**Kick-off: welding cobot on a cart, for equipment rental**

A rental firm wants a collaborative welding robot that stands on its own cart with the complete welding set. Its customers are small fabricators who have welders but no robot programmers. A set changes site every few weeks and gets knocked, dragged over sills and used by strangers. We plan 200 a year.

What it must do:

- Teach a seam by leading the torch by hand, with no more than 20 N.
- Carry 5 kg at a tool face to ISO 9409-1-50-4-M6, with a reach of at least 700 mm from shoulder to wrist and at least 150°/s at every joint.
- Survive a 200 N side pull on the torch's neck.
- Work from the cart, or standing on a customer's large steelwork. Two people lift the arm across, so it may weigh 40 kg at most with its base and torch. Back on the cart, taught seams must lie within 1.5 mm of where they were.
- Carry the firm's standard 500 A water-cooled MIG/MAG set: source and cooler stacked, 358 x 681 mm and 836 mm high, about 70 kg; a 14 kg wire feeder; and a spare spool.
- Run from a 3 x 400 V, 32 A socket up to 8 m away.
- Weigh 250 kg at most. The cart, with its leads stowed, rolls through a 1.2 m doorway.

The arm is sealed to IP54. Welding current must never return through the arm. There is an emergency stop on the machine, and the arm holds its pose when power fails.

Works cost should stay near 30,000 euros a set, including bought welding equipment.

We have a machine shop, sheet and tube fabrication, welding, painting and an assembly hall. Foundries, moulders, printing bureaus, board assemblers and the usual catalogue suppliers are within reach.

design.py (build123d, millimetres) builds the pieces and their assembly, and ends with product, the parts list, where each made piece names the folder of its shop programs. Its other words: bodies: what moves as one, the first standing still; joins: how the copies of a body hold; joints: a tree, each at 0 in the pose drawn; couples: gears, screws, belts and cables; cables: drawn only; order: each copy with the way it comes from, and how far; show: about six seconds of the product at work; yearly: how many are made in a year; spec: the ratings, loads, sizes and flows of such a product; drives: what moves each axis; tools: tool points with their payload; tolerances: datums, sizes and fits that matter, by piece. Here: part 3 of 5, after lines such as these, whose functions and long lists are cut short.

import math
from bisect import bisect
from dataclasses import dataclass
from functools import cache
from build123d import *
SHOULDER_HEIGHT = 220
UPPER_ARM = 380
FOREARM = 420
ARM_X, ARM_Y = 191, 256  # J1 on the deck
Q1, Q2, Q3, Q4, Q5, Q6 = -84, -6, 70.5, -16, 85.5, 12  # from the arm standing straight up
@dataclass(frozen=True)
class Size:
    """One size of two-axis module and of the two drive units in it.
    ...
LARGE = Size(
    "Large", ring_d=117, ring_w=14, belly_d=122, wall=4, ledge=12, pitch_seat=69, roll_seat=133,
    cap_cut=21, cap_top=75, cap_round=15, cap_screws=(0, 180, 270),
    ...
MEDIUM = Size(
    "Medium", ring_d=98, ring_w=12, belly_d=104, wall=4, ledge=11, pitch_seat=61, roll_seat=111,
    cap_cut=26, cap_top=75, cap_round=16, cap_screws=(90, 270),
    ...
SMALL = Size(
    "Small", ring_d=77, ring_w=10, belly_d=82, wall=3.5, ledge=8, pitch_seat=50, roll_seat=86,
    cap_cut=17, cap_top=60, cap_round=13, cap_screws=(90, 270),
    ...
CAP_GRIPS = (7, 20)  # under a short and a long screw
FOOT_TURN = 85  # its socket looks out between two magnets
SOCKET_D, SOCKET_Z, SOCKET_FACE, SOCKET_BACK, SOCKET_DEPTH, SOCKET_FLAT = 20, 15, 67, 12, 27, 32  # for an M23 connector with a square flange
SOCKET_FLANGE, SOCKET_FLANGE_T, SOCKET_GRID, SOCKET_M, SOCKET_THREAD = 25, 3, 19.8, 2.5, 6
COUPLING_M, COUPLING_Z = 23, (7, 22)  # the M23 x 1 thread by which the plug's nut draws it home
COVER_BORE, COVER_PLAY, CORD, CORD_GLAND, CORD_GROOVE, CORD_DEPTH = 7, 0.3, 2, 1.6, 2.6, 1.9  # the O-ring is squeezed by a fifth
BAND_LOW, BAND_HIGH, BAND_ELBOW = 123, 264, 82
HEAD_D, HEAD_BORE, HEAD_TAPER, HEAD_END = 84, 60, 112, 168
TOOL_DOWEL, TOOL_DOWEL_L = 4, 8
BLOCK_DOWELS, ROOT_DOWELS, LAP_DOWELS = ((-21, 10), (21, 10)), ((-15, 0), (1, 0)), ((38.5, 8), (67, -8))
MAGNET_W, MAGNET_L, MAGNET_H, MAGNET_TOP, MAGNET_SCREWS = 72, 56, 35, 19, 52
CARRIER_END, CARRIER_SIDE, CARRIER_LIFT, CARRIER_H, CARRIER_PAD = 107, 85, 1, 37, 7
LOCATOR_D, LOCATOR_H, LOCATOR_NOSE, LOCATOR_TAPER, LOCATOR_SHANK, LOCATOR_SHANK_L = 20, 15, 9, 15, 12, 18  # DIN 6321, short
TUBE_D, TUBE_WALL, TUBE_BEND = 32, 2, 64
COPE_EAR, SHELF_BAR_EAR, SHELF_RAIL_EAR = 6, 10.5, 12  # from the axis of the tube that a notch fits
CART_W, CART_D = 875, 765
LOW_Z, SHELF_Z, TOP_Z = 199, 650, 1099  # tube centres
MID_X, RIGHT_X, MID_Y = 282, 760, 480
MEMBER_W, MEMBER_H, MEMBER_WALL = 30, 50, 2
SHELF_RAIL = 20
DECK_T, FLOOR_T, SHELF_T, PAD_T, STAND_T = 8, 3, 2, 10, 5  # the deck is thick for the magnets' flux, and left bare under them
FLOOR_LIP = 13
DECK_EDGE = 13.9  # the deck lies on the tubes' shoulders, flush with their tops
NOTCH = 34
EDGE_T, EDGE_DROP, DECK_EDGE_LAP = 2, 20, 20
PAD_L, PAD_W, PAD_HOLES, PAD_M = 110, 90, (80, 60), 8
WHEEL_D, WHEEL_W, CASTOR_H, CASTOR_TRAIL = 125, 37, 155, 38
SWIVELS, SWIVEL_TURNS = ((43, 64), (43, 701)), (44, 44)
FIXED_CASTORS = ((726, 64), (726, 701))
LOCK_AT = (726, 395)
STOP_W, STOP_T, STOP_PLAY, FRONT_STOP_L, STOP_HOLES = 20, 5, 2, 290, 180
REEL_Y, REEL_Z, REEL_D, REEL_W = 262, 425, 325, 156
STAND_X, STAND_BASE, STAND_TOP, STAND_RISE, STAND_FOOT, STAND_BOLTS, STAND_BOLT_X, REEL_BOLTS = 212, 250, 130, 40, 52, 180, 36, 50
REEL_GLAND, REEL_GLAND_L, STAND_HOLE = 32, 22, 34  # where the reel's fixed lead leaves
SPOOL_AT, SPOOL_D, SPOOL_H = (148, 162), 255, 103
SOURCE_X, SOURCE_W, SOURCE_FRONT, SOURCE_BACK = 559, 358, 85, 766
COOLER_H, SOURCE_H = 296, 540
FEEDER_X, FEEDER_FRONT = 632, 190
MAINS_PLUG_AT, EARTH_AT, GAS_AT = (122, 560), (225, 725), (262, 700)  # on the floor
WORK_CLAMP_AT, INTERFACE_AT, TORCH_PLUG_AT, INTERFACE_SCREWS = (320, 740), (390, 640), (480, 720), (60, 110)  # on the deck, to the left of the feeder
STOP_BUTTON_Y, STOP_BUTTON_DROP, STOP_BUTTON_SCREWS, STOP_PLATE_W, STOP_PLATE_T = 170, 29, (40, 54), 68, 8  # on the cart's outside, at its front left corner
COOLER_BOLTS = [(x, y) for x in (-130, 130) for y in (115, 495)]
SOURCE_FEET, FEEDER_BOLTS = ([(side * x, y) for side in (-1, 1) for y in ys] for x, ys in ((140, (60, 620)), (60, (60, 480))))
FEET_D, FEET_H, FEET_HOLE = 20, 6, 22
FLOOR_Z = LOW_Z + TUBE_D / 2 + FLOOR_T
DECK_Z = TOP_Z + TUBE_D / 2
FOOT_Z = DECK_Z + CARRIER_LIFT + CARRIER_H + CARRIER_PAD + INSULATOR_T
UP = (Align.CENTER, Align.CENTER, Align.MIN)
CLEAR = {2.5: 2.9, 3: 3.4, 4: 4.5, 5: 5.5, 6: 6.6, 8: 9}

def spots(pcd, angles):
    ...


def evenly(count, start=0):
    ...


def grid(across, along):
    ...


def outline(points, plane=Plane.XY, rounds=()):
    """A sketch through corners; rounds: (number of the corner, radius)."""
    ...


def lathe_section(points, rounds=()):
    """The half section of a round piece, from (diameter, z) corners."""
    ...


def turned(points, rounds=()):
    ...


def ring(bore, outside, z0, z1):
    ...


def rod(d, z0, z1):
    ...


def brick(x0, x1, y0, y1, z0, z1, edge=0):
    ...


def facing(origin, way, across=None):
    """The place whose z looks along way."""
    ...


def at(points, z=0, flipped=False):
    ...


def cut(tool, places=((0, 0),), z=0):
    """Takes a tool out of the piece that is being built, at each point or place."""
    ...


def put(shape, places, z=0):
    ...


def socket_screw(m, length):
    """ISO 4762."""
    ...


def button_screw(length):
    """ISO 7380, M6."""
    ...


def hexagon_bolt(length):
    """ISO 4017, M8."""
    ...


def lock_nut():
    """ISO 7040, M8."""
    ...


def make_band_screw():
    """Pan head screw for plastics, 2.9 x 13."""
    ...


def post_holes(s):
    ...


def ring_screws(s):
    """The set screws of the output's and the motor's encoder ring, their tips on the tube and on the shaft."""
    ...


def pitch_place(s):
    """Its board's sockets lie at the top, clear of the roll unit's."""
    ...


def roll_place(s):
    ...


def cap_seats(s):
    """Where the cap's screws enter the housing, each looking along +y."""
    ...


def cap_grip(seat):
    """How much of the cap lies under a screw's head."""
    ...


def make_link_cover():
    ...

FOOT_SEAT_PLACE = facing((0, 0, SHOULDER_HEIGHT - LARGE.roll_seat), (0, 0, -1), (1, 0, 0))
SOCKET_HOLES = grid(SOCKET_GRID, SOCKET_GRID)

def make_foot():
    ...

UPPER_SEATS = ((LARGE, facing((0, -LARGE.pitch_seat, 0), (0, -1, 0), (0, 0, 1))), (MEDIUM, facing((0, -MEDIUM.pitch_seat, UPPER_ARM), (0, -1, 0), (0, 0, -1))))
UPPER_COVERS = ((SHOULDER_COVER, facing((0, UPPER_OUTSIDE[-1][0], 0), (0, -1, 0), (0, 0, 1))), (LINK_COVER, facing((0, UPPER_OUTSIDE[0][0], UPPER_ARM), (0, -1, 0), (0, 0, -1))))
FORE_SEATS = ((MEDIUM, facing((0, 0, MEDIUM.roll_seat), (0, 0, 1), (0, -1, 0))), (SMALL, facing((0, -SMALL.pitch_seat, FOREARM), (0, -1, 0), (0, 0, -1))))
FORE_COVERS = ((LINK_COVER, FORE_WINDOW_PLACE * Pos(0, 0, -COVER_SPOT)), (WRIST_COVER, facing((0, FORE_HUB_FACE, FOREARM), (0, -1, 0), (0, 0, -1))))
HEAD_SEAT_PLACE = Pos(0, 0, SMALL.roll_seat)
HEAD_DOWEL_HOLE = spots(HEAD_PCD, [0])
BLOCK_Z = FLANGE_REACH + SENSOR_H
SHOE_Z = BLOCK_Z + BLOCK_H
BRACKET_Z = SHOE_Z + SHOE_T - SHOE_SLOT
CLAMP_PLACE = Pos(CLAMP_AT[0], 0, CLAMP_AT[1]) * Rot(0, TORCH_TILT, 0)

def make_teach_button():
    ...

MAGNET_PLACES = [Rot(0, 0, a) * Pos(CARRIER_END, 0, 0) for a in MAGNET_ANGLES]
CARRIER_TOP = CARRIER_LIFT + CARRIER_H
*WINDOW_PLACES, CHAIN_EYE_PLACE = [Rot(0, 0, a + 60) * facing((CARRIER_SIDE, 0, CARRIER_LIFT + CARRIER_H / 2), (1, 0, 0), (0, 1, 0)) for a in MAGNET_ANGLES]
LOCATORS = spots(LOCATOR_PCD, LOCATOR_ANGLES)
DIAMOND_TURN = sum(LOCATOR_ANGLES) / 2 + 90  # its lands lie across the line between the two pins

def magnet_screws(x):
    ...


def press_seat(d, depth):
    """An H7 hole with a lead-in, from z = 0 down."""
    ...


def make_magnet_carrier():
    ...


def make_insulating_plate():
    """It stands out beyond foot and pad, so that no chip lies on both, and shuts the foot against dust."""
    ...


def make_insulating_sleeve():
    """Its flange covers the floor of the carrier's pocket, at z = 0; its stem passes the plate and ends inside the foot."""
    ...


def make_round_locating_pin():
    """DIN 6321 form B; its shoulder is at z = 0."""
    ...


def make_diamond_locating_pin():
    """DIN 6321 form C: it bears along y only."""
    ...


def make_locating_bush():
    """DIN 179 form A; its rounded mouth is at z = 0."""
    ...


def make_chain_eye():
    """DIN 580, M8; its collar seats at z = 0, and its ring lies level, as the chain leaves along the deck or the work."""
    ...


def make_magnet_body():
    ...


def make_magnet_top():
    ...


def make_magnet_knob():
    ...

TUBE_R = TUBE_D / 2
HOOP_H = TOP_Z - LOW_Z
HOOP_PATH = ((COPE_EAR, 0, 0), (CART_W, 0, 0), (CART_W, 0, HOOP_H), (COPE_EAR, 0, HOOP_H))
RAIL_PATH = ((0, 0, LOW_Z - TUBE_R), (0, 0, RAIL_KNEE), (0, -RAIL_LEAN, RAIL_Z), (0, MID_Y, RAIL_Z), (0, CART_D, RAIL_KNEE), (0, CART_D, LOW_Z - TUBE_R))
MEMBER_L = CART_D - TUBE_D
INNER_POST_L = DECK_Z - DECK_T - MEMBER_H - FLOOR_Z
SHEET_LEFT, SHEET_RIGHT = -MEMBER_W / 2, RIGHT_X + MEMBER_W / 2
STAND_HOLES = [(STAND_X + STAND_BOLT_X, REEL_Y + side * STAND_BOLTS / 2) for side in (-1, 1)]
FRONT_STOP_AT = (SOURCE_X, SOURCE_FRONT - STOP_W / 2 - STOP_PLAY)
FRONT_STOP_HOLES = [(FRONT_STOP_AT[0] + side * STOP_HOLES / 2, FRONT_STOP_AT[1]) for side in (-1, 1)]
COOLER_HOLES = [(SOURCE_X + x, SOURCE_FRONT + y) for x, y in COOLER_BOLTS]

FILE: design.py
FEEDER_HOLES = [(FEEDER_X + x, FEEDER_FRONT + y) for x, y in FEEDER_BOLTS]
INTERFACE_HOLES = [(INTERFACE_AT[0] + x, INTERFACE_AT[1] + y) for x, y in grid(*INTERFACE_SCREWS)]
LOCATOR_HOLES = [(ARM_X + x, ARM_Y + y) for x, y in LOCATORS]


def bent_tube(path):
    with BuildPart() as tube:
        with BuildLine():
            FilletPolyline(*path, radius=TUBE_BEND)
        with BuildSketch(Plane(path[0], z_dir=Vector(path[1]) - Vector(path[0]))):
            Circle(TUBE_R)
            Circle(TUBE_R - TUBE_WALL, mode=Mode.SUBTRACT)
        sweep()
    return tube.part


def make_hoop():
    """Deck rail, guard handle and floor rail in one; its ends are coped to the left post."""
    with BuildPart() as hoop:
        add(bent_tube(HOOP_PATH))
        cut(rod(TUBE_D, -TUBE_D, HOOP_H + TUBE_D))
    return hoop.part


def make_rail():
    """Both left posts and the raised rail over the deck."""
    return bent_tube(RAIL_PATH)


def coped_tube(span, ear):
    """Along x, between two tubes that stand span apart."""
    with BuildPart() as tube:
        put(ring(TUBE_D - 2 * TUBE_WALL, TUBE_D, ear, span - ear), [Rot(0, 90, 0)])
        cut(rod(TUBE_D, -TUBE_D, TUBE_D), [(0, 0), (span, 0)])
    return tube.part


def make_front_post():
    return coped_tube(HOOP_H, COPE_EAR)


def make_shelf_bar():
    return coped_tube(MID_X, SHELF_BAR_EAR)


def make_inner_post():
    return ring(TUBE_D - 2 * TUBE_WALL, TUBE_D, 0, INNER_POST_L)


def box_tube(w, h, length):
    with BuildPart() as tube:
        with BuildSketch():
            RectangleRounded(w, h, 2 * MEMBER_WALL)
            RectangleRounded(w - 2 * MEMBER_WALL, h - 2 * MEMBER_WALL, MEMBER_WALL, mode=Mode.SUBTRACT)
        extrude(amount=length)
    return tube.part


def make_cross_member():
    return box_tube(MEMBER_W, MEMBER_H, MEMBER_L)


def make_member_plate():
    """Closes a cross member's end."""
    with BuildPart() as plate:
        with BuildSketch():
            RectangleRounded(MEMBER_W - 2 * MEMBER_WALL - 0.1, MEMBER_H - 2 * MEMBER_WALL - 0.1, MEMBER_WALL)
        extrude(amount=MEMBER_WALL)
    return plate.part


def make_shelf_rail():
    """Along x, coped to two posts."""
    with BuildPart() as tube:
        put(box_tube(SHELF_RAIL, SHELF_RAIL, MID_Y - 2 * SHELF_RAIL_EAR), [facing((SHELF_RAIL_EAR, 0, 0), (1, 0, 0), (0, 1, 0))])
        cut(rod(TUBE_D, -TUBE_D, TUBE_D), [(0, 0), (MID_Y, 0)])
    return tube.part


def sheet_outline(x0, x1, y0, y1, posts):
    """A sheet with a notch round each post."""
    with BuildSketch() as flat:
        with Locations(((x0 + x1) / 2, (y0 + y1) / 2)):
            RectangleRounded(x1 - x0, y1 - y0, 4)
        with Locations(*posts):
            RectangleRounded(NOTCH, NOTCH, 8, mode=Mode.SUBTRACT)
    return flat.sketch


def deck_outline():
    with BuildSketch() as flat:
        add(sheet_outline(SHEET_LEFT, SHEET_RIGHT, DECK_EDGE, CART_D - DECK_EDGE, [(0, 4), (0, CART_D - 4)]))
        with Locations(*FEEDER_HOLES):
            Circle(CLEAR[8] / 2, mode=Mode.SUBTRACT)
    return flat.sketch


def make_deck():
    with BuildPart() as deck:
        extrude(deck_outline(), DECK_T)
        cut(rod(4, 0, DECK_T), INTERFACE_HOLES)
        cut(press_seat(LOCATOR_SHANK, DECK_T), LOCATOR_HOLES, DECK_T)
    return deck.part


def stop_plate_outline():
    with BuildSketch() as flat:
        RectangleRounded(STOP_PLATE_W, STOP_PLATE_W, 6)
    return flat.sketch


def make_stop_plate():
    with BuildPart() as plate:
        extrude(stop_plate_outline(), STOP_PLATE_T)
        cut(rod(4, 0, STOP_PLATE_T), grid(*STOP_BUTTON_SCREWS))
    return plate.part


def make_floor():
    with BuildPart() as floor:
        extrude(sheet_outline(SHEET_LEFT + 7, SHEET_RIGHT, 0, CART_D + FLOOR_LIP, [(0, 0), (MID_X, 0), (0, CART_D), (0, CART_D + FLOOR_LIP)]), FLOOR_T)
        cut(rod(CLEAR[8], 0, FLOOR_T), [*STAND_HOLES, *FRONT_STOP_HOLES, *COOLER_HOLES, EARTH_AT])
    return floor.part


def rolled_edge(lap):
    """Along x, round the front and the top of a tube; lap: how far it runs on behind the tube's axis."""
    r, corner = TUBE_R + EDGE_T, (Align.MIN, Align.MAX)
    with BuildPart() as strip:
        with BuildSketch(Plane.YZ.offset(NOTCH / 2)):
            with Locations((-r, r)):
                RectangleRounded(4 * r, 4 * r, r, align=corner)
            offset(amount=-EDGE_T, mode=Mode.SUBTRACT)
            with Locations((-r, r)):
                Rectangle(r + lap, r + EDGE_DROP, align=corner, mode=Mode.INTERSECT)
        extrude(amount=RIGHT_X - NOTCH / 2)
    return strip.part


def make_deck_edge():
    return rolled_edge(DECK_EDGE_LAP)


def make_floor_edge():
    with BuildPart() as strip:
        add(rolled_edge(0))
        cut(brick(MID_X - NOTCH / 2, MID_X + NOTCH / 2, -TUBE_D, TUBE_D, 0, TUBE_D))  # round the front post
    return strip.part


def make_shelf():
    with BuildPart() as shelf:
        extrude(sheet_outline(-4, MID_X + 4, 0, MID_Y, [(x, y) for x in (0, MID_X) for y in (0, MID_Y)]), SHELF_T)
    return shelf.part

def pad_outline():
    with BuildSketch() as flat:
        RectangleRounded(PAD_L, PAD_W, 6)
    return flat.sketch


def make_castor_pad():
    with BuildPart() as pad:
        extrude(pad_outline(), PAD_T)
        cut(rod(PAD_M, 0, PAD_T), grid(*PAD_HOLES))
    return pad.part


def make_front_stop():
    with BuildPart() as bar:
        with BuildSketch():
            RectangleRounded(FRONT_STOP_L, STOP_W, 3)
            with GridLocations(STOP_HOLES, 0, 2, 1):
                Circle(CLEAR[8] / 2, mode=Mode.SUBTRACT)
        extrude(amount=STOP_T)
    return bar.part


STAND_BEND = 8
STAND_AXLE = REEL_Z - FLOOR_Z
STAND_SHOULDER = 30


def stand_cheek(low, plane=Plane.XY):
    """The stand seen along the reel's axis, from low up."""
    top = STAND_AXLE + STAND_RISE
    return outline([(-STAND_BASE / 2, low), (STAND_BASE / 2, low), (STAND_BASE / 2, STAND_SHOULDER), (STAND_TOP / 2, top), (-STAND_TOP / 2, top), (-STAND_BASE / 2, STAND_SHOULDER)], plane, [(3, 20), (4, 20)])


def make_reel_stand():
    """An upright cheek on a folded foot; x from the cheek's face, z from the floor. Round its bolts it is left bare, like the floor, which so earths it."""
    t, top = STAND_T, STAND_AXLE + STAND_RISE
    with BuildPart() as stand:
        extrude(outline([(0, top), (0, 0), (STAND_FOOT, 0), (STAND_FOOT, t), (t, t), (t, top)], Plane.XZ, [(1, STAND_BEND + t), (4, STAND_BEND)]), STAND_BASE / 2, both=True)
        extrude(stand_cheek(-1, Plane.YZ), STAND_FOOT + 1, both=True, mode=Mode.INTERSECT)
        cut(rod(CLEAR[8], 0, t), [(x - STAND_X, y - REEL_Y) for x, y in STAND_HOLES])
        cut(rod(CLEAR[8], -t, t), reel_bolts())
        cut(rod(STAND_HOLE, 0, t), [facing((0, 0, STAND_AXLE), (1, 0, 0))])
    return stand.part


def reel_bolts():
    return [facing((STAND_T, y, STAND_AXLE + z), (1, 0, 0), (0, 1, 0)) for y, z in grid(REEL_BOLTS, REEL_BOLTS)]


# ================================================================ bought: castors and floor lock; z = 0 is the top of the plate
AXLE_Z = WHEEL_D / 2 - CASTOR_H
CASTOR_PLATE_T, CASTOR_HUB = 3, 44
ALONG_AXLE = facing((0, 0, AXLE_Z), (0, 1, 0), (1, 0, 0))


def bolting_plate():
    with BuildPart() as plate:
        with BuildSketch():
            RectangleRounded(100, 85, 7.5)
            with Locations(*grid(*PAD_HOLES)):
                Circle(CLEAR[PAD_M] / 2, mode=Mode.SUBTRACT)
        extrude(amount=-CASTOR_PLATE_T)
    return plate.part


def castor_legs(corners, trail):
    with BuildPart() as legs:
        for side in (-1, 1):
            extrude(outline(corners, Plane.XZ.offset(side * (CASTOR_HUB / 2 + 1.5)), [(0, 11), (1, 11)]), 1.5, both=True)
            with BuildSketch(Plane.XZ.offset(side * (CASTOR_HUB / 2 + 6))):
                with Locations((-trail, AXLE_Z)):
                    RegularPolygon(8, 6, major_radius=False)
            extrude(amount=3, both=True)
        put(rod(10, -CASTOR_HUB / 2 - 1, CASTOR_HUB / 2 + 1), [Pos(-trail, 0, 0) * ALONG_AXLE])
    return legs.part


def make_swivel_plate():
    with BuildPart() as plate:
        add(bolting_plate())
        revolve(lathe_section([(0, -3), (46, -3), (58, -8), (12, -8), (12, -17.2), (18, -17.2), (12, -20), (0, -20)]), Axis.Z)
    return plate.part


def make_swivel_fork():
    with BuildPart() as fork:
        add(castor_legs([(-CASTOR_TRAIL - 15, AXLE_Z - 14), (-CASTOR_TRAIL + 10, AXLE_Z - 14), (32, -24), (32, -14), (-32, -14), (-70, -22), (-70, -34), (-CASTOR_TRAIL - 15, -50)], CASTOR_TRAIL))
        add(brick(-32, 32, -CASTOR_HUB / 2, CASTOR_HUB / 2, -17, -14))
        revolve(lathe_section([(0, -14), (64, -14), (59, -8.2), (0, -8.2)]), Axis.Z)
        cut(rod(12.2, -20, 0))
        extrude(outline([(-60, -21), (-86, -27), (-104, -40), (-102, -43), (-85, -31), (-60, -27)], Plane.XZ), CASTOR_HUB / 2, both=True)  # brake pedal
    return fork.part


def make_fixed_bracket():
    with BuildPart() as bracket:
        add(bolting_plate())
        add(castor_legs([(-15, AXLE_Z - 14), (15, AXLE_Z - 14), (28, -2), (-28, -2)], 0))
    return bracket.part


def make_castor_wheel():
    w, hub = WHEEL_W / 2, CASTOR_HUB / 2 - 0.2
    side = [(10.2, hub), (23, hub), (23, 8), (88, 8), (96, w), (WHEEL_D, w)]
    return turned(side + [(d, -z) for d, z in side[::-1]], [(5, 7), (6, 7)])


LOCK_LIFT = 16


def make_lock_body():
    with BuildPart() as body:
        add(bolting_plate())
        add(ring(30.4, 40, -95, -CASTOR_PLATE_T))
        add(rod(31, -40, -CASTOR_PLATE_T))
        for side in (-1, 1):  # toggle links and the locking pedal's arms
            extrude(outline([(-22, -8), (22, -8), (26, -62), (8, -96), (36, -102), (112, -112), (112, -130), (26, -130), (-12, -118), (-26, -80)], Plane.XZ.offset(side * 21.5), [(8, 14), (9, 20)]), 2, both=True)
            put(rod(12, 0, 3), [facing((x, side * 23.5, z), (0, side, 0)) for x, z in ((2, -108), (-4, -58))])
        add(brick(20, 34, -14, 14, -70, -CASTOR_PLATE_T, 2))
    return body.part


def make_lock_pedal():
    with BuildPart() as pedal:
        extrude(outline([(112, -106), (122, -102), (160, -124), (157, -138), (112, -132)], Plane.XZ, [(1, 5), (2, 4)]), 28, both=True)
    return pedal.part


def make_release_pedal():
    with BuildPart() as pedal:
        extrude(outline([(34, -70), (34, -56), (76, -36), (100, -40), (100, -58), (76, -58)], Plane.XZ, [(2, 8), (3, 4)]), 16, both=True)
    return pedal.part


def make_lock_foot():
    return turned([(0, -CASTOR_H), (78, -CASTOR_H), (78, 8 - CASTOR_H), (64, 14 - CASTOR_H), (30, 16 - CASTOR_H), (30, -40 - LOCK_LIFT), (0, -40 - LOCK_LIFT)])


# ================================================================ bought: cable reel and spare spool
def make_reel_hub():
    """z runs from the stand into the drum."""
    with BuildPart() as hub:
        revolve(lathe_section([(0, -REEL_GLAND_L), (REEL_GLAND, -REEL_GLAND_L), (REEL_GLAND, 0), (90, 0), (90, 11), (30, 11), (30, REEL_W + 12.3), (44, REEL_W + 12.3), (44, REEL_W + 17), (0, REEL_W + 17)]), Axis.Z)
        cut(rod(8, 0, 11), grid(REEL_BOLTS, REEL_BOLTS))
    return hub.part


def make_reel_drum():
    a, b = 12, 12 + REEL_W
    with BuildPart() as drum:
        revolve(lathe_section([(30.2, a), (210, a), (226, a + 6), (REEL_D - 14, a + 6), (REEL_D - 8, a), (REEL_D, a), (REEL_D, a + 10), (200, a + 10), (200, b - 10),
                               (REEL_D, b - 10), (REEL_D, b), (REEL_D - 8, b), (REEL_D - 14, b - 6), (226, b - 6), (210, b), (30.2, b)]), Axis.Z)
        for z in (a + 4, b - 4):  # pressed ribs
            with Locations((0, 0, z)):
                with PolarLocations(133, 8):
                    Box(36, 10, 6)
    return drum.part


def make_reel_cable():
    """Two layers of cable, as wound."""
    turns, a = 6, 22
    step = (REEL_W - 20) / turns
    with BuildPart() as coil:
        with BuildSketch(Plane.XZ):
            with Locations((120, a + turns * step / 2)):
                Rectangle(40, turns * step)
            with Locations(*[(140, a + (k + 0.5) * step) for k in range(turns)]):
                Circle(step / 2 - 0.2)
        revolve(axis=Axis.Z)
    return coil.part


def make_spool():
    h = SPOOL_H
    with BuildPart() as spool:
        revolve(lathe_section([(52, 0), (SPOOL_D, 0), (SPOOL_D, 8), (150, 8), (150, h - 8), (SPOOL_D, h - 8), (SPOOL_D, h), (140, h), (140, h - 40), (60, h - 40), (60, h - 6), (52, h - 6)]), Axis.Z)
        with BuildSketch(Plane.XY.offset(h)):  # pockets between the flange's ribs
            Circle(SPOOL_D / 2 - 5)
            Circle(76, mode=Mode.SUBTRACT)
            with PolarLocations(100, 12):
                Rectangle(60, 5, mode=Mode.SUBTRACT)
        extrude(amount=-4, mode=Mode.SUBTRACT)
    return spool.part


def make_spool_wire():
    return ring(150, 186, 8, SPOOL_H - 8)


# ================================================================ bought: welding set; x from its middle, y from its front, z from its underside
SOURCE_L = SOURCE_BACK - SOURCE_FRONT
HALF = SOURCE_W / 2
FACE = 10  # the front panels lie behind the side panels' edges
SOURCE_EAVES, SOURCE_LEAN = 442, 26
COOLER_SCREWS = [(36, 229), (40, 89), (187, 42), (523, 40), (664, 78), (664, 222)]
DRAIN, COOLER_THREAD = (68, 145), 16
COOLER_PORTS = ((-112, 118), (-76, 122), (-112, 84), (-76, 88))
RIM_FRONT, RIM_T, RIM_H, RIM_SCREWS, RIM_THREAD = 30, 3, 16, ((192, 8), (524, 8)), 12  # the cooler's two rims, between which the source is screwed
REAR_GLAND = 18
COOLER_REAR, SOURCE_REAR = ((50, 120, 10), (75, 120, 10), (-20, 266, 10)), ((-90, 330, 22), (-20, 90, 10), (-150, 50, 7))  # x, z and diameter of each lead
INTERFACE_SOCKET = (-20, 400)


def on_front(x, z, y=FACE):
    return facing((x, y, z), (0, -1, 0), (1, 0, 0))


def on_rear(x, z, *_):
    return facing((x, SOURCE_L, z), (0, 1, 0), (1, 0, 0))


def rear_glands(leads):
    for lead in leads:
        put(rod(lead[2] + 10, 0, REAR_GLAND), [on_rear(*lead)])


def side_screws(points, x=HALF):
    return [facing((side * x, y, z), (side, 0, 0)) for side in (-1, 1) for y, z in points]


def eaves_screws():
    """On the slanted top of each side panel."""
    rise = SOURCE_H - SOURCE_EAVES
    return [facing((side * (HALF - SOURCE_LEAN * (z - SOURCE_EAVES) / rise), y, z), (side * rise, 0, SOURCE_LEAN)) for side in (-1, 1) for y, z in EAVES_SCREWS]


def button_head():
    return turned([(0, 0), (13, 0), (13, 1.5), (7, 4), (5, 4), (5, 2), (0, 2)])


def knob(d, h):
    with BuildPart() as piece:
        revolve(lathe_section([(0, 0), (d + 4, 0), (d + 4, 4), (d, 5), (d - 3, h), (0, h)], [(4, 2)]), Axis.Z)
        with Locations((0, 0, 6)):
            with PolarLocations(d / 2 + 0.4, 10):
                Cylinder(1.8, h, align=UP, mode=Mode.SUBTRACT)
    return piece.part


def side_panel(side, side_view, front_view, screws):
    """A folded side panel, with a return round the front edge; side 1 is the right one."""
    flip = lambda points: [(side * x, z) for x, z in points]
    top = min(SOURCE_EAVES, max(z for x, z in front_view))
    with BuildPart() as panel:
        extrude(outline(flip(front_view), Plane.XZ.offset(-FACE)), SOURCE_L - FACE, dir=(0, 1, 0))
        extrude(outline(flip([(HALF - 26, 0), (HALF - 6, 0), (HALF, 6), (HALF, FACE), (HALF - 26, FACE)])), top, dir=(0, 0, 1))
        extrude(outline(side_view, Plane.YZ), SOURCE_W, both=True, mode=Mode.INTERSECT)
        cut(rod(6, -4, 0), screws)
    return panel.part


def make_cooler_case():
    with BuildPart() as case:
        add(brick(3 - HALF, HALF - 3, FACE, SOURCE_L, 0, COOLER_H))
        add(brick(30 - HALF, HALF - 30, 0, FACE, 0, 22))
        put(button_head(), side_screws(COOLER_SCREWS))
        put(rod(6, -3, 0), side_screws(COOLER_SCREWS))
        put(brick(-11, 11, -20, 20, 0, 8, 2), [on_front(-111, 210)])  # pump switch
        put(turned([(0, 0), (26, 0), (26, 8), (19, 9), (19, 30), (0, 30)]), [on_front(x, z) for x, z in COOLER_PORTS])
        rear_glands(COOLER_REAR)
        for side in (-1, 1):
            add(brick(side * (HALF - 3 - RIM_T), side * (HALF - 3), RIM_FRONT, SOURCE_L, COOLER_H, COOLER_H + RIM_H))
        cut(rod(CLEAR[6], -RIM_T, 0), [Pos(0, 0, COOLER_H) * place for place in side_screws(RIM_SCREWS, HALF - 3)])
        cut(rod(8, 0, COOLER_THREAD), COOLER_BOLTS)
        cut(rod(FEET_HOLE, -FEET_H - 1, 0), SOURCE_FEET, COOLER_H)
    return case.part


def make_cooler_panel(side):
    side_view = [(0, 30), (205, 28), (218, 36), (480, 30), (492, 20), (SOURCE_L, 14), (SOURCE_L, COOLER_H - 8), (0, COOLER_H - 2)]
    return side_panel(side, side_view, [(HALF - 3, 0), (HALF, 0), (HALF, COOLER_H), (HALF - 3, COOLER_H)], side_screws(COOLER_SCREWS))


def make_cooler_filler():
    with BuildPart() as tank:
        with BuildSketch(Plane.XY.offset(190)):
            with Locations((67, -30)):
                Circle(36)
            with Locations((67, -10)):
                Rectangle(72, 40)
        extrude(amount=72)
        fillet([e for e in tank.edges().group_by(Axis.Z)[0] if e.center().Y < FACE - 1], 24)
    return tank.part


def make_drain_plug():
    return knob(22, 16)


def make_filler_cap():
    with BuildPart() as lid:
        put(knob(48, 24), [(67, -30)], 262)
    return lid.part


SOURCE_SCREWS, EAVES_SCREWS = [(31, 71), (31, 319), (658, 315), (664, 59)], [(41, 504), (612, 504)]
SOURCE_SOCKETS = ((-117, 204), (-113, 74))
CONTROL_SOCKET, AIR_FILTER = (131, 186), (3, 127)


def make_source_case():
    top = SOURCE_H
    with BuildPart() as case:
        extrude(outline([(FACE, 0), (SOURCE_L, 0), (SOURCE_L, SOURCE_EAVES), (600, top), (95, top), (95, 478), (65, 478), (FACE, 432)], Plane.YZ), HALF, both=True)
        for side in (-1, 1):  # cheeks of the two carrying handles
            for points in ([(FACE, SOURCE_EAVES), (-22, top - 22), (-22, top), (96, top), (96, SOURCE_EAVES)], [(590, top), (SOURCE_L, top), (SOURCE_L, SOURCE_EAVES - 2)]):
                with BuildPart():
                    extrude(outline(points, Plane.YZ), HALF, both=True)
                    lean = [(side * (HALF - 3), SOURCE_EAVES - 2), (side * (HALF - 48), top), (side * (HALF - 66), top), (side * (HALF - 26), SOURCE_EAVES - 2)]
                    extrude(outline(lean, Plane.XZ), 2 * SOURCE_L, both=True, mode=Mode.INTERSECT)
        put(rod(26, 56 - HALF, HALF - 56), [facing((0, y, top - 15), (1, 0, 0)) for y in (-8, SOURCE_L - 16)])
        eaves = [(HALF - 3.3, -1), (HALF - 3.3, SOURCE_EAVES), (HALF - 3.3 - SOURCE_LEAN, top), (HALF - 3.3 - SOURCE_LEAN, top + 1)]
        extrude(outline(eaves + [(-x, z) for x, z in eaves[::-1]], Plane.XZ), 2 * SOURCE_L, both=True, mode=Mode.INTERSECT)
        put(brick(-31, 31, -27, 27, 0, 2), [on_front(-63, 337)])  # two displays, and keys
        cut(brick(-25, 25, -9, 9, 0.5, 2), [on_front(-63, 349), on_front(-63, 325)])
        put(brick(-6, 6, -7, 7, 0, 1.2), [on_front(x, z) for x, z in ((-86, 374), (-62, 374), (-38, 374), (-12, 374), (-14, 352), (-14, 327), (-75, 288), (-20, 287), (-2, 287), (15, 287), (104, 284))])
        put(knob(30, 24), [on_front(63, 375), on_front(63, 324)])
        put(knob(14, 8), [on_front(76, 285)])
        put(turned([(0, 0), (42, 0), (42, 6), (0, 6)]), [on_rear(*INTERFACE_SOCKET), *[on_front(*p) for p in (*SOURCE_SOCKETS, CONTROL_SOCKET)]])
        put(knob(28, 16), [on_front(133, 107)])
        put(button_head(), side_screws(SOURCE_SCREWS) + eaves_screws())
        put(rod(6, -20, 0), side_screws(SOURCE_SCREWS) + eaves_screws())
        put(rod(FEET_D, -FEET_H, 0), SOURCE_FEET)
        rear_glands(SOURCE_REAR)
        for side in (-1, 1):
            cut(brick(side * (HALF - 3 - RIM_T), side * HALF, RIM_FRONT - 1, SOURCE_L, 0, RIM_H + 1))
        cut(rod(6, -RIM_THREAD, 0), side_screws(RIM_SCREWS, HALF - 3 - RIM_T))
    return case.part


def make_air_filter():
    with BuildPart() as grille:
        add(brick(-93, 93, -107, 107, 0, 14, 3))
        with BuildSketch(Plane.XY.offset(14)):
            with HexLocations(8, 12, 11):
                RegularPolygon(6, 6, major_radius=False)
        extrude(amount=-8, mode=Mode.SUBTRACT)
        add(brick(90, 105, -107, 120, 0, 18, 2))  # the latch bar that holds it in its frame
    return grille.part


def make_source_panel(side):
    front_view = [(HALF - 3, 0), (HALF, 0), (HALF, SOURCE_EAVES), (HALF - SOURCE_LEAN, SOURCE_H), (HALF - 3 - SOURCE_LEAN, SOURCE_H), (HALF - 3, SOURCE_EAVES)]
    side_view = [(0, 2), (26, 2), (30, 21), (SOURCE_L, 19), (SOURCE_L, SOURCE_EAVES), (600, SOURCE_H), (28, SOURCE_H), (FACE + 1, SOURCE_EAVES), (0, SOURCE_EAVES)]
    return side_panel(side, side_view, front_view, side_screws(SOURCE_SCREWS) + eaves_screws())


def make_current_plug():
    """13 mm twist-lock plug, with its lead leaving downward."""
    with BuildPart() as plug:
        revolve(lathe_section([(0, 6), (38, 6), (38, 26), (34, 28), (36, 52), (0, 52)], [(4, 6)]), Axis.Z)
        put(rod(18, 0, 32), [facing((0, 0, 38), (0, -1, 0))])
    return plug.part


def make_control_plug():
    return turned([(0, 6), (30, 6), (30, 22), (36, 23), (36, 46), (30, 48), (28, 66), (16, 70), (0, 70)])


FEEDER_BASE, FEEDER_BOX, FEEDER_L, FEEDER_RISE = 24, 302, 566, 42
FEEDER_SECTION = ((92, FEEDER_BASE), (108, 104), (108, 172), (78, 266))
DRUM_AT, DRUM_R, DRUM_X = (432, 214), 150, (-62, 96)
FEEDER_PORTS = ((25, 74), (72, 74))
EURO_SOCKET = (-34, 98)
FEEDER_CREASE, FEEDER_THREAD, FEEDER_INLET = 185, 16, facing((-90, 70, 12), (-1, 0, 0))
BAY_FRONT, BAY_BACK, BAY_RING = 310, 542, (52, 98)  # the open bay under the spool, and the ring through which the supply lines enter it
BAY_SOCKETS, BAY_SOCKET_L = ((64, 222), (76, 186), (62, 130), (40, 86)), 25  # control, water back, water in, gas


def feeder_section(inset, y):
    """The case grows taller toward the rear."""
    rise = FEEDER_RISE * y / FEEDER_BOX
    right = [(x - inset, z + rise * k - inset * (k == 1)) for (x, z), k in zip(FEEDER_SECTION, (0, 0, 1.1, 1))]
    return outline(right + [(-x, z) for x, z in right[::-1]], Plane.XZ.offset(-y), [(3, 9 - inset), (4, 9 - inset)])


def feeder_hull(inset, y0, y1):
    with BuildPart() as hull:
        loft([feeder_section(inset, y0), feeder_section(inset, y1)], ruled=True)
    return hull.part


def feeder_top(x, y):
    return Pos(x, y, FEEDER_SECTION[-1][1] + FEEDER_RISE * y / FEEDER_BOX) * Rot(math.degrees(math.atan2(FEEDER_RISE, FEEDER_BOX)), 0, 0)


def feeder_screws():
    return [feeder_top(58, 18), *[facing((side * x, y, z), (side, 0, 0)) for side in (-1, 1) for x, y, z in ((108, 24, 166), (108, 288, 205), (97.5, 20, 52), (97.5, 284, 52))]]


def make_feeder_cover():
    with BuildPart() as shell:
        add(feeder_hull(0, 0, FEEDER_BOX))
        add(feeder_hull(4, -1, FEEDER_BOX + 1), mode=Mode.SUBTRACT)
        cut(rod(11, -8, 6), feeder_screws())
    return shell.part


def make_feeder_chassis():
    (y, z), (x0, x1) = DRUM_AT, DRUM_X
    with BuildPart() as chassis:
        add(feeder_hull(4, 8, FEEDER_BOX))
        extrude(outline([(8, FEEDER_CREASE), (12, 280), (0, 280), (0, FEEDER_CREASE)], Plane.YZ), 110, both=True, mode=Mode.SUBTRACT)  # the panel leans back above its crease
        add(brick(-90, 98, 4, FEEDER_L, 0, FEEDER_BASE))
        cut(rod(8, 0, FEEDER_THREAD), FEEDER_BOLTS)
        put(rod(22, 0, 12), [FEEDER_INLET])
        put(turned([(0, -8), (11, -8), (11, 2), (7, 4), (0, 4)]), feeder_screws())
        with BuildPart() as drum:  # spool cover on its bracket
            put(rod(2 * DRUM_R, x0, x1), [facing((0, y, z), (1, 0, 0))])
            fillet(drum.edges().filter_by(GeomType.CIRCLE), 10)
            add(brick(x0 + 2, x1 - 2, FEEDER_BOX, FEEDER_L - 16, FEEDER_BASE, z))
            for back, top in ((500, 262), (BAY_BACK, 152)):
                cut(brick(8, x1 + 1, BAY_FRONT, back, 40, top))
            extrude(outline([(392, 355), (404, 386), (488, 386), (530, 322)], Plane.YZ.offset(-18)), 26)
            cut(brick(-200, 200, 0, FEEDER_BOX, 0, 400))
        entry = facing((BAY_RING[0], BAY_BACK, BAY_RING[1]), (0, 1, 0))
        put(rod(82, -8, 0), [entry])
        cut(rod(62, -8, 50), [entry])
        put(rod(18, 0, BAY_SOCKET_L), [facing((x, BAY_FRONT, z), (0, 1, 0)) for x, z in BAY_SOCKETS])
        put(knob(30, 24), [on_front(5, 150, 8), on_front(72, 150, 8)])
        put(brick(-24, 24, -26, 26, 0, 8, 3), [on_front(*EURO_SOCKET, 8)])
        put(knob(10, 20), [on_front(8, 106, 8)])
        put(rod(9, 0, 5), [on_front(x, z, 8) for x, z in ((28, 119), (26, 92), (69, 92))])
        put(turned([(0, 0), (20, 0), (20, 22), (15, 24), (15, 30), (9, 30), (9, 10), (0, 10)]), [on_front(*FEEDER_PORTS[0], 8)])
    return chassis.part


def make_feeder_handle():
    x, upright, grip, top = 60, 331, 232, 378
    with BuildPart() as handle:
        with BuildLine():
            FilletPolyline((x, upright, 300), (x, upright, top), (x, grip, top), radius=28)
        with BuildSketch(Plane.XY.offset(300)):
            with Locations((x, upright)):
                Circle(13)
        sweep()
        put(turned([(0, 0), (38, 0), (36, 8), (38, 126), (0, 134)], [(3, 8)]), [facing((x, grip, top), (0, -1, 0))])
        extrude(outline([(244, top), (262, top), (276, 330), (294, 296), (258, 296), (262, 330)], Plane.YZ.offset(x)), 2, both=True)  # strut
        cut(rod(2 * DRUM_R, *DRUM_X), [facing((0, *DRUM_AT), (1, 0, 0))])
        add(feeder_hull(0, 0, FEEDER_BOX), mode=Mode.SUBTRACT)
    return handle.part


FEEDER_HINGES = [feeder_top(10, y) for y in (30, 170)]


def make_feeder_hinge():
    return brick(-12, 12, -22, 22, 0, 13, 4)


def make_torch_socket():
    """Euro torch connector."""
    with BuildPart() as socket:
        add(rod(32, 8, 20))
        cut(rod(10, 10, 20))
        cut(rod(4, 12, 20), spots(21, (40, 80, 250)))
    return socket.part


def make_return_coupling():
    return turned([(0, 0), (20, 0), (20, 22), (15, 24), (15, 30), (9, 30), (9, 10), (0, 10)])


# ================================================================ bought: plugs, couplings, work clamp, welding interface and stop button
GAS_FLAT, WORK_CLAMP_H, LUG_T = 12, 28, 2
STOP_ENTRY = facing((0, -34, 13.5), (0, -1, 0), (1, 0, 0))
TORCH_PLUG_FLAT, NIPPLE_FLAT = 25, 6
WATER_TAILS = [facing((side * 30, 0, 100), (side, 0, 2), (0, 1, 0)) for side in (-1, 1)]
INTERFACE_W, INTERFACE_L, INTERFACE_H, INTERFACE_FLANGE, INTERFACE_GLAND = 76, 96, 48, 2.5, 20
INTERFACE_ENTRIES = [facing((0, side * INTERFACE_L / 2, INTERFACE_H / 2), (0, side, 0), (1, 0, 0)) for side in (-1, 1)]


def make_tube_plug():
    bore = TUBE_D - 2 * TUBE_WALL
    ribs = [point for z in (4, 8, 12) for point in ((bore - 3, z - 1), (bore + 0.4, z - 1), (bore - 3, z + 1))]
    return turned([(0, -4), (TUBE_D - 4, -3), (TUBE_D, 0), (bore - 3, 0), *ribs, (bore - 7, 13), (bore - 7, 0), (0, 0)])


def make_mains_plug():
    """IEC 60309, 32 A, five poles; it lies on a flat of its grip."""
    with BuildPart() as plug:
        revolve(lathe_section([(0, 0), (28, 0), (36, 26), (62, 70), (62, 125), (57, 125), (57, 168), (52, 168), (52, 125), (0, 125)]), Axis.Z)
        with BuildSketch(Plane.XY.offset(70)):
            RegularPolygon(35, 6, major_radius=False)
        extrude(amount=55)
        put(rod(6, 125, 163), spots(30, evenly(5)))
    return plug.part


def make_gas_coupling():
    """It lies on a flat of its hexagon."""
    with BuildPart() as coupling:
        with BuildSketch(Plane.XY.offset(12)):
            RegularPolygon(GAS_FLAT, 6, major_radius=False)
        extrude(amount=24)
        revolve(lathe_section([(0, 0), (13, 0), (13, 36), (20, 36), (20, 54), (12, 54), (12, 38), (0, 38)]), Axis.Z)
    return coupling.part


def make_torch_plug():
    """Euro connector: wire guide, gas spigot and two trigger pins inside its nut, and two water tails from its grip, on a flat of which it lies."""
    with BuildPart() as plug:
        revolve(lathe_section([(0, 0), (40, 0), (46, 30), (46, 112), (44, 112), (44, 136), (33, 136), (33, 124), (9.8, 124), (9.8, 146), (0, 146)]), Axis.Z)
        with BuildSketch(Plane.XY.offset(30)):
            RegularPolygon(TORCH_PLUG_FLAT, 6, major_radius=False)
        extrude(amount=80)
        put(rod(3.8, 124, 132), spots(21, (140, 100, 290)))
        put(rod(12, -24, 0), WATER_TAILS)
    return plug.part


def make_water_nipple():
    with BuildPart() as nipple:
        with BuildSketch():
            RegularPolygon(NIPPLE_FLAT, 6, major_radius=False)
        extrude(amount=18)
        add(rod(8.9, 18, 32))
        cut(rod(5, 4, 32))
    return nipple.part


def make_welding_interface():
    """A gland at each end, for the stop button's and the power source's lead; the controller's socket is on top."""
    with BuildPart() as box:
        with BuildSketch():
            RectangleRounded(INTERFACE_W, INTERFACE_SCREWS[1] + 14, 4)
            with Locations(*grid(*INTERFACE_SCREWS)):
                Circle(CLEAR[4] / 2, mode=Mode.SUBTRACT)
        extrude(amount=INTERFACE_FLANGE)
        with BuildSketch():
            RectangleRounded(INTERFACE_W, INTERFACE_L, 4)
        extrude(amount=INTERFACE_H)
        put(rod(18, 0, INTERFACE_GLAND), INTERFACE_ENTRIES)
        put(turned([(0, 0), (17, 0), (17, 3), (12, 3), (12, 13), (9, 13), (9, 5), (0, 5)]), [(0, 0)], INTERFACE_H)
    return box.part


def make_work_clamp():
    """Sprung jaws, shut; it lies on its side, with the lead's handle at the origin."""
    jaw = [(-8, 0), (8, 0), (30, 105), (44, 190), (36, 190), (8, 130)]
    with BuildPart() as clamp:
        for points in (jaw, [(80 - x, y) for x, y in jaw]):
            extrude(outline(points), WORK_CLAMP_H, dir=(0, 0, 1))
        put(rod(34, 0, WORK_CLAMP_H), [(40, 112)])
    return clamp.part


def make_earth_lug():
    with BuildPart() as lug:
        add(rod(17, 0, LUG_T))
        add(brick(-4.5, 4.5, 0, 18, 0, LUG_T))
        put(rod(8.6, 16, 32), [facing((0, 0, 4.5), (0, 1, 0))])
        cut(rod(8.4, 0, LUG_T))
    return lug.part


def make_gland():
    with BuildPart() as gland:
        revolve(lathe_section([(0, -8), (16, -8), (16, 0), (15.2, 3.5), (15.2, 5.5), (21.2, 5.5), (21.2, 19), (15.2, 25), (0, 25)]), Axis.Z)
        with BuildSketch():
            RegularPolygon(9.5, 6, major_radius=False)
        extrude(amount=3.5)
        cut(rod(10, -8, 25))
    return gland.part


def make_stop_base():
    with BuildPart() as base:
        with BuildSketch():
            RectangleRounded(68, 68, 5)
        extrude(amount=27)
        cut(brick(-31.5, 31.5, -31.5, 31.5, 2.5, 27))
        cut(rod(CLEAR[4], 0, 3), grid(*STOP_BUTTON_SCREWS))
        cut(rod(16, -3, 0), [STOP_ENTRY])
    return base.part


def make_stop_lid():
    with BuildPart() as lid:
        with BuildSketch(Plane.XY.offset(27)):
            RectangleRounded(68, 68, 5)
        extrude(amount=26)
        fillet(lid.edges().group_by(Axis.Z)[-1], 2)
        cut(brick(-31.5, 31.5, -31.5, 31.5, 27, 50.5))
        add(brick(-15, 15, -20, 20, 12, 51))  # two contact blocks
    return lid.part


def make_stop_head():
    return turned([(0, 53), (29.5, 53), (29.5, 64), (18, 64), (18, 73), (40, 73), (40, 92), (0, 92)], [(6, 9)])


def make_supply_socket():
    """Its tail is potted in its back; the tail's plugs go in ahead of it through the same hole. The screws earth the foot on the bare flat."""
    spigot = SOCKET_D - 0.2
    with BuildPart() as socket:
        with BuildSketch():
            RectangleRounded(SOCKET_FLANGE, SOCKET_FLANGE, 2.5)
            with Locations(*SOCKET_HOLES):
                Circle(CLEAR[SOCKET_M] / 2, mode=Mode.SUBTRACT)
        extrude(amount=SOCKET_FLANGE_T)
        revolve(lathe_section([(0, -SOCKET_BACK), (spigot - 1, -SOCKET_BACK), (spigot, 0.5 - SOCKET_BACK), (spigot, 0), (COUPLING_M, 0), (COUPLING_M, 22), (19, 22), (19, 8), (0, 8)]), Axis.Z)
        add(brick(8, 10, -1, 1, 8, 22))  # key
    return socket.part


def make_supply_plug():
    """Angled; the controller's cable enters it level, from the cart's left."""
    with BuildPart() as plug:
        revolve(lathe_section([(0, 8), (18.9, 8), (18.9, 22), (22, 22), (22, 24), (19, 24), (19, 26.2), (23, 26.2), (23, 50), (0, 50)], [(8, 3)]), Axis.Z)
        cut(brick(7.9, 9.5, -1.05, 1.05, 8, 22))  # keyway
        put(turned([(0, 0), (22, 0), (22, 38), (19, 44), (15, 44), (15, 30), (0, 30)]), [facing((0, 0, 38), (1, 0, 0))])
    return plug.part


def make_supply_plug_nut():
    """Captive behind the plug's collar."""
    return turned([(COUPLING_M, COUPLING_Z[0]), (27, COUPLING_Z[0]), (27, 25), (25, 26), (19.4, 26), (19.4, 24), (COUPLING_M, 24)])


# ================================================================ where everything stands
BASE = Pos(ARM_X, ARM_Y, DECK_Z)
FOOT = Pos(ARM_X, ARM_Y, FOOT_Z) * Rot(0, 0, FOOT_TURN)
SHOULDER = Pos(ARM_X, ARM_Y, FOOT_Z + SHOULDER_HEIGHT) * Rot(0, 0, Q1)
UPPER = SHOULDER * Rot(0, Q2, 0)
ELBOW = UPPER * Pos(0, 0, UPPER_ARM) * Rot(0, Q3, 0)
FORE = ELBOW * Rot(0, 0, Q4)
WRIST = FORE * Pos(0, 0, FOREARM) * Rot(0, Q5, 0)
TOOL = WRIST * Rot(0, 0, Q6)
TORCH = TOOL * CLAMP_PLACE
MODULES = {LARGE: SHOULDER, MEDIUM: ELBOW * Rot(0, 180, 0), SMALL: WRIST * Rot(0, 180, 0)}
MODULE_BODIES = {LARGE: "shoulder", MEDIUM: "elbow", SMALL: "wrist"}


@dataclass(frozen=True)
class Unit:
    """A drive unit in its module, and the link that its output is screwed to."""

    joint: str
    size: Size
    number: int  # 1 looks toward the base and carries its module round; 2 looks toward the tool and turns the next link
    seat: Location
    link: str
    output: Location
    travel: float  # each way from straight up
    pose: float

    module = property(lambda u: MODULE_BODIES[u.size])
    case = property(lambda u: MODULES[u.size] * u.seat)
    pitching = property(lambda u: u.joint in ("J2", "J3", "J5"))
    sides = property(lambda u: (-1, 1) if u.pitching else (1, -1))  # of the board's sockets: for the short loom between the boards, and for the loom in the cable tube
    wires = property(lambda u: u.size.looms[u.number - 1])  # in its cable tube
    board_screws = property(lambda u: post_holes(u.size)[:1 if u.pitching else 3])  # on a pitch unit the clamp's posts take the other two places

    def copies(self, piece, count=1):
        return [f"{self.size.name} {piece}-{(self.number - 1) * count + k}" for k in range(1, count + 1)]

    def one(self, piece):
        return self.copies(piece)[0]


UNITS = (Unit("J1", LARGE, 1, roll_place(LARGE), "frame", FOOT * FOOT_SEAT_PLACE, 360, 0),
         Unit("J2", LARGE, 2, pitch_place(LARGE), "upper arm", UPPER * UPPER_SEATS[0][1], 135, Q2),
         Unit("J3", MEDIUM, 1, pitch_place(MEDIUM), "upper arm", UPPER * UPPER_SEATS[1][1], 150, Q3),
         Unit("J4", MEDIUM, 2, roll_place(MEDIUM), "forearm", FORE * FORE_SEATS[0][1], 360, Q4),
         Unit("J5", SMALL, 1, pitch_place(SMALL), "forearm", FORE * FORE_SEATS[1][1], 180, Q5),
         Unit("J6", SMALL, 2, roll_place(SMALL), "tool", TOOL * HEAD_SEAT_PLACE, 360, Q6))


def on_cases(s, places=(Pos(),)):
    return [u.case * p for u in UNITS if u.size is s for p in places]


def on_outputs(s, places=(Pos(),)):
    return [u.output * p for u in UNITS if u.size is s for p in places]


def on_cases_at(s, z):
    return on_cases(s, [Pos(0, 0, z)])


def ring_screw_places(s):
    return [place * screw for u in UNITS if u.size is s for place, screw in zip((u.output, u.case), ring_screws(s))]


def units_of(s):
    return [u for u in UNITS if u.size is s]


def socket_places(s, place):
    return [u.case * place(s, side) for u in units_of(s) for side in u.sides]


def grommet_places(s):
    return on_outputs(s, at([(0, 0)], s.tube_rear, True) + at([(0, 0)], s.tube_front))


def board_screw_places(s):
    return [u.case * place for u in units_of(s) for place in at(u.board_screws, s.board_back, True)]


def clamp_post_places(s, lift=0):
    return [MODULES[s] * pitch_place(s) * place for place in at(post_holes(s)[1:], s.board_back - lift, True)]


def cap_screw_places(s, short):
    return [MODULES[s] * seat * Pos(0, 0, cap_grip(seat)) for seat in cap_seats(s) if (cap_grip(seat) == CAP_GRIPS[0]) == short]


BANDS = ((UPPER, BAND_LOW), (UPPER, BAND_HIGH), (ELBOW, BAND_ELBOW))
MAGNETS = [BASE * place for place in MAGNET_PLACES]
KNOB_PLACE = Pos(MAGNET_L / 2, 0, MAGNET_H + MAGNET_TOP)
MEMBERS = [facing((x, TUBE_R, top - MEMBER_H / 2), (0, 1, 0), (1, 0, 0)) for top in (FLOOR_Z - FLOOR_T, DECK_Z - DECK_T) for x in (0, MID_X, RIGHT_X)]
SHELF_RAILS = [Pos(x, 0, SHELF_Z + TUBE_R - SHELF_RAIL / 2) * Rot(0, 0, 90) for x in (0, MID_X)]
PADS = [Pos(*p, CASTOR_H) for p in (*SWIVELS, *FIXED_CASTORS, LOCK_AT)]
FORKS = [pad * Rot(0, 0, a) for pad, a in zip(PADS, SWIVEL_TURNS)]

WHEELS = [fork * Pos(-CASTOR_TRAIL, 0, 0) * ALONG_AXLE for fork in FORKS] + [pad * ALONG_AXLE for pad in PADS[2:4]]
STAND = Pos(STAND_X, REEL_Y, FLOOR_Z)
REEL = facing((STAND_X, REEL_Y, REEL_Z), (-1, 0, 0), (0, 1, 0))
SPOOL = Pos(*SPOOL_AT, SHELF_Z + TUBE_R + SHELF_T)
COOLER = Pos(SOURCE_X, SOURCE_FRONT, FLOOR_Z)
SOURCE = COOLER * Pos(0, 0, COOLER_H)
FEEDER = Pos(FEEDER_X, FEEDER_FRONT, DECK_Z)
MAINS_PLUG = facing((*MAINS_PLUG_AT, FLOOR_Z + 35), (0, 1, 0), (1, 0, 0))
STOP_BUTTON = facing((-MEMBER_W / 2 - STOP_PLATE_T, STOP_BUTTON_Y, DECK_Z - STOP_BUTTON_DROP), (-1, 0, 0), (0, 0, -1))
INTERFACE = Pos(*INTERFACE_AT, DECK_Z)
TORCH_PLUG = facing((*TORCH_PLUG_AT, DECK_Z + TORCH_PLUG_FLAT), (0, -1, 0), (1, 0, 0))
NIPPLES = [TORCH_PLUG * Pos(x, NIPPLE_FLAT - TORCH_PLUG_FLAT, z) for x, z in ((-26, 240), (24, 240))]
GAS_COUPLING = facing((*GAS_AT, FLOOR_Z + GAS_FLAT), (0, -1, 0), (1, 0, 0))
WORK_CLAMP = Pos(*WORK_CLAMP_AT, DECK_Z) * Rot(0, 0, 180)
EARTH_LUG = Pos(*EARTH_AT, FLOOR_Z)
TOOL_DOWEL_PLACES = [p for points, z in ((HEAD_DOWEL_HOLE, HEAD_END), (BLOCK_DOWELS[:1], BLOCK_Z), (BLOCK_DOWELS, SHOE_Z), (ROOT_DOWELS, BRACKET_Z)) for p in at(points, z - TOOL_DOWEL_L / 2)]
COVERS = (("Shoulder cover-1", "Shoulder O-ring-1", "Upper arm-1"), ("Link cover-1", "Link O-ring-1", "Upper arm-1"), ("Link cover-2", "Link O-ring-2", "Forearm-1"), ("Wrist cover-1", "Wrist O-ring-1", "Forearm-1"))
COVER_PLACES = [link * place for link, covers in ((UPPER, UPPER_COVERS), (FORE, FORE_COVERS)) for _, place in covers]
RING_PLACES = [place * Pos(0, 0, -CORD_DEPTH) for place in COVER_PLACES]

if __name__ == "__main__":
    hoop, cross_member, inner_post, shelf_bar, shelf_rail = make_hoop(), make_cross_member(), make_inner_post(), make_shelf_bar(), make_shelf_rail()
    castor_pad, swivel_plate, swivel_fork, fixed_bracket, wheel = make_castor_pad(), make_swivel_plate(), make_swivel_fork(), make_fixed_bracket(), make_castor_wheel()
    magnet_body, magnet_top, magnet_knob, feeder_hinge = make_magnet_body(), make_magnet_top(), make_magnet_knob(), make_feeder_hinge()
    member_plate, tube_plug, link_cover, band_screw, teach_button = make_member_plate(), make_tube_plug(), make_link_cover(), make_band_screw(), make_teach_button()
    insulating_sleeve, water_nipple = make_insulating_sleeve(), make_water_nipple()
    assembly = Compound(children=[
        Pos() * make_rail(),  # Rail
        *[p * hoop for p in at([(0, 0), (0, CART_D)], LOW_Z)],  # Hoop
        *[p * cross_member for p in MEMBERS],  # Cross member
        *[member * Pos(0, 0, z) * member_plate for member in MEMBERS for z in (0, MEMBER_L - MEMBER_WALL)],  # Member plate
        *[p * tube_plug for p in (Pos(RAIL_PATH[0]), Pos(RAIL_PATH[-1]))],  # Tube plug
        facing((MID_X, 0, LOW_Z), (1, 0, 0), (0, 0, 1)) * make_front_post(),  # Front post
        *[p * inner_post for p in at([(0, MID_Y), (MID_X, MID_Y)], FLOOR_Z)],  # Inner post
        *[p * shelf_bar for p in at([(0, 0), (0, MID_Y)], SHELF_Z)],  # Shelf bar
        *[p * shelf_rail for p in SHELF_RAILS],  # Shelf rail
        Pos(0, 0, FLOOR_Z - FLOOR_T) * make_floor(),  # Floor
        Pos(0, 0, SHELF_Z + TUBE_R) * make_shelf(),  # Shelf
        Pos(0, 0, DECK_Z - DECK_T) * make_deck(),  # Deck
        Pos(0, 0, TOP_Z) * make_deck_edge(),  # Deck edge
        Pos(0, 0, LOW_Z) * make_floor_edge(),  # Floor edge
        STOP_BUTTON * Pos(0, 0, -STOP_PLATE_T) * make_stop_plate(),  # Stop plate
        *[p * castor_pad for p in PADS],  # Castor pad
        Pos(*FRONT_STOP_AT, FLOOR_Z) * make_front_stop(),  # Front stop
        STAND * make_reel_stand(),  # Reel stand
        *[p * hexagon_bolt(20) for p in at(STAND_HOLES, FLOOR_Z + STAND_T) + at(FRONT_STOP_HOLES, FLOOR_Z + STOP_T)],  # Floor bolt
        *[p * lock_nut() for p in at([*STAND_HOLES, *FRONT_STOP_HOLES, EARTH_AT], FLOOR_Z - FLOOR_T, True)],  # Floor nut
        *[p * hexagon_bolt(16) for p in at(COOLER_HOLES, FLOOR_Z - FLOOR_T, True)],  # Cooler bolt
        EARTH_LUG * make_earth_lug(),  # Earth lug
        EARTH_LUG * Pos(0, 0, LUG_T) * hexagon_bolt(16),  # Earth bolt
        GAS_COUPLING * make_gas_coupling(),  # Gas coupling
        WORK_CLAMP * make_work_clamp(),  # Work clamp
        *[p * swivel_plate for p in PADS[:2]],  # Swivel plate
        *[p * swivel_fork for p in FORKS],  # Swivel fork
        *[p * fixed_bracket for p in PADS[2:4]],  # Fixed bracket
        *[p * wheel for p in WHEELS[:2]],  # Swivel wheel
        *[p * wheel for p in WHEELS[2:]],  # Fixed wheel
        PADS[4] * make_lock_body(),  # Floor lock
        PADS[4] * make_lock_pedal(),  # Floor lock pedal
        PADS[4] * make_lock_foot(),  # Floor lock foot
        PADS[4] * make_release_pedal(),  # Floor lock release
        *[pad * p * hexagon_bolt(12) for pad in PADS for p in at(grid(*PAD_HOLES), -CASTOR_PLATE_T, True)],  # Castor bolt
        REEL * make_reel_hub(),  # Reel hub
        REEL * make_reel_drum(),  # Reel drum
        REEL * make_reel_cable(),  # Reel cable
        *[STAND * p * hexagon_bolt(16) for p in reel_bolts()],  # Reel bolt
        SPOOL * make_spool(),  # Spool
        SPOOL * make_spool_wire(),  # Spool wire
        COOLER * make_cooler_case(),  # Cooler
        COOLER * make_cooler_panel(1),  # Cooler right panel
        COOLER * make_cooler_panel(-1),  # Cooler left panel
        COOLER * make_cooler_filler(),  # Cooler filler
        COOLER * make_filler_cap(),  # Cooler filler cap
        COOLER * on_front(*DRAIN) * make_drain_plug(),  # Cooler drain plug
        SOURCE * make_source_case(),  # Power source
        SOURCE * make_source_panel(1),  # Source right panel
        SOURCE * make_source_panel(-1),  # Source left panel
        SOURCE * on_front(*AIR_FILTER) * make_air_filter(),  # Source air filter
        SOURCE * on_front(*SOURCE_SOCKETS[0]) * make_current_plug(),  # Welding plug
        SOURCE * on_front(*SOURCE_SOCKETS[1]) * make_current_plug(),  # Return plug
        SOURCE * on_front(*CONTROL_SOCKET) * make_control_plug(),  # Control plug
        SOURCE * on_rear(*INTERFACE_SOCKET) * make_control_plug(),  # Interface plug
        *[SOURCE * p * button_screw(12) for p in side_screws(RIM_SCREWS, HALF - 3)],  # Source screw
        MAINS_PLUG * make_mains_plug(),  # Mains plug
        FEEDER * make_feeder_chassis(),  # Wire feeder
        FEEDER * make_feeder_cover(),  # Feeder cover
        FEEDER * make_feeder_handle(),  # Feeder handle
        FEEDER * FEEDER_HINGES[0] * feeder_hinge,  # Feeder front hinge
        FEEDER * FEEDER_HINGES[1] * feeder_hinge,  # Feeder rear hinge
        FEEDER * on_front(*EURO_SOCKET, 8) * make_torch_socket(),  # Feeder torch socket
        FEEDER * on_front(*FEEDER_PORTS[1], 8) * make_return_coupling(),  # Feeder water coupling
        *[p * hexagon_bolt(20) for p in at(FEEDER_HOLES, DECK_Z - DECK_T, True)],  # Feeder bolt
        TORCH_PLUG * make_torch_plug(),  # Torch plug
        *[p * water_nipple for p in NIPPLES],  # Water nipple
        INTERFACE * make_welding_interface(),  # Welding interface
        *[p * socket_screw(4, 10) for p in at(INTERFACE_HOLES, DECK_Z + INTERFACE_FLANGE)],  # Interface screw
        STOP_BUTTON * make_stop_base(),  # Stop button base
        STOP_BUTTON * make_stop_lid(),  # Stop button lid
        STOP_BUTTON * make_stop_head(),  # Stop button head
        STOP_BUTTON * STOP_ENTRY * make_gland(),  # Stop button gland
        *[STOP_BUTTON * p * socket_screw(4, 10) for p in at(grid(*STOP_BUTTON_SCREWS), 2.5)],  # Stop button screw
        BASE * Pos(LOCATORS[0]) * make_round_locating_pin(),  # Round locating pin
        BASE * Pos(LOCATORS[1]) * Rot(0, 0, DIAMOND_TURN) * make_diamond_locating_pin(),  # Diamond locating pin
        BASE * make_magnet_carrier(),  # Magnet carrier
        BASE * CHAIN_EYE_PLACE * make_chain_eye(),  # Chain eye
        *[BASE * p * make_locating_bush() for p in at(LOCATORS, CARRIER_LIFT)],  # Locating bush
        *[p * magnet_body for p in MAGNETS],  # Magnet
        *[p * magnet_top for p in MAGNETS],  # Magnet top
        *[p * KNOB_PLACE * magnet_knob for p in MAGNETS],  # Magnet knob
        *[m * p * socket_screw(6, 60) for m in MAGNETS for p in magnet_screws(MAGNET_L - 7)],  # Magnet screw
        FOOT * make_foot(),  # Foot
        BASE * Pos(0, 0, CARRIER_TOP + CARRIER_PAD) * make_insulating_plate(),  # Insulating plate
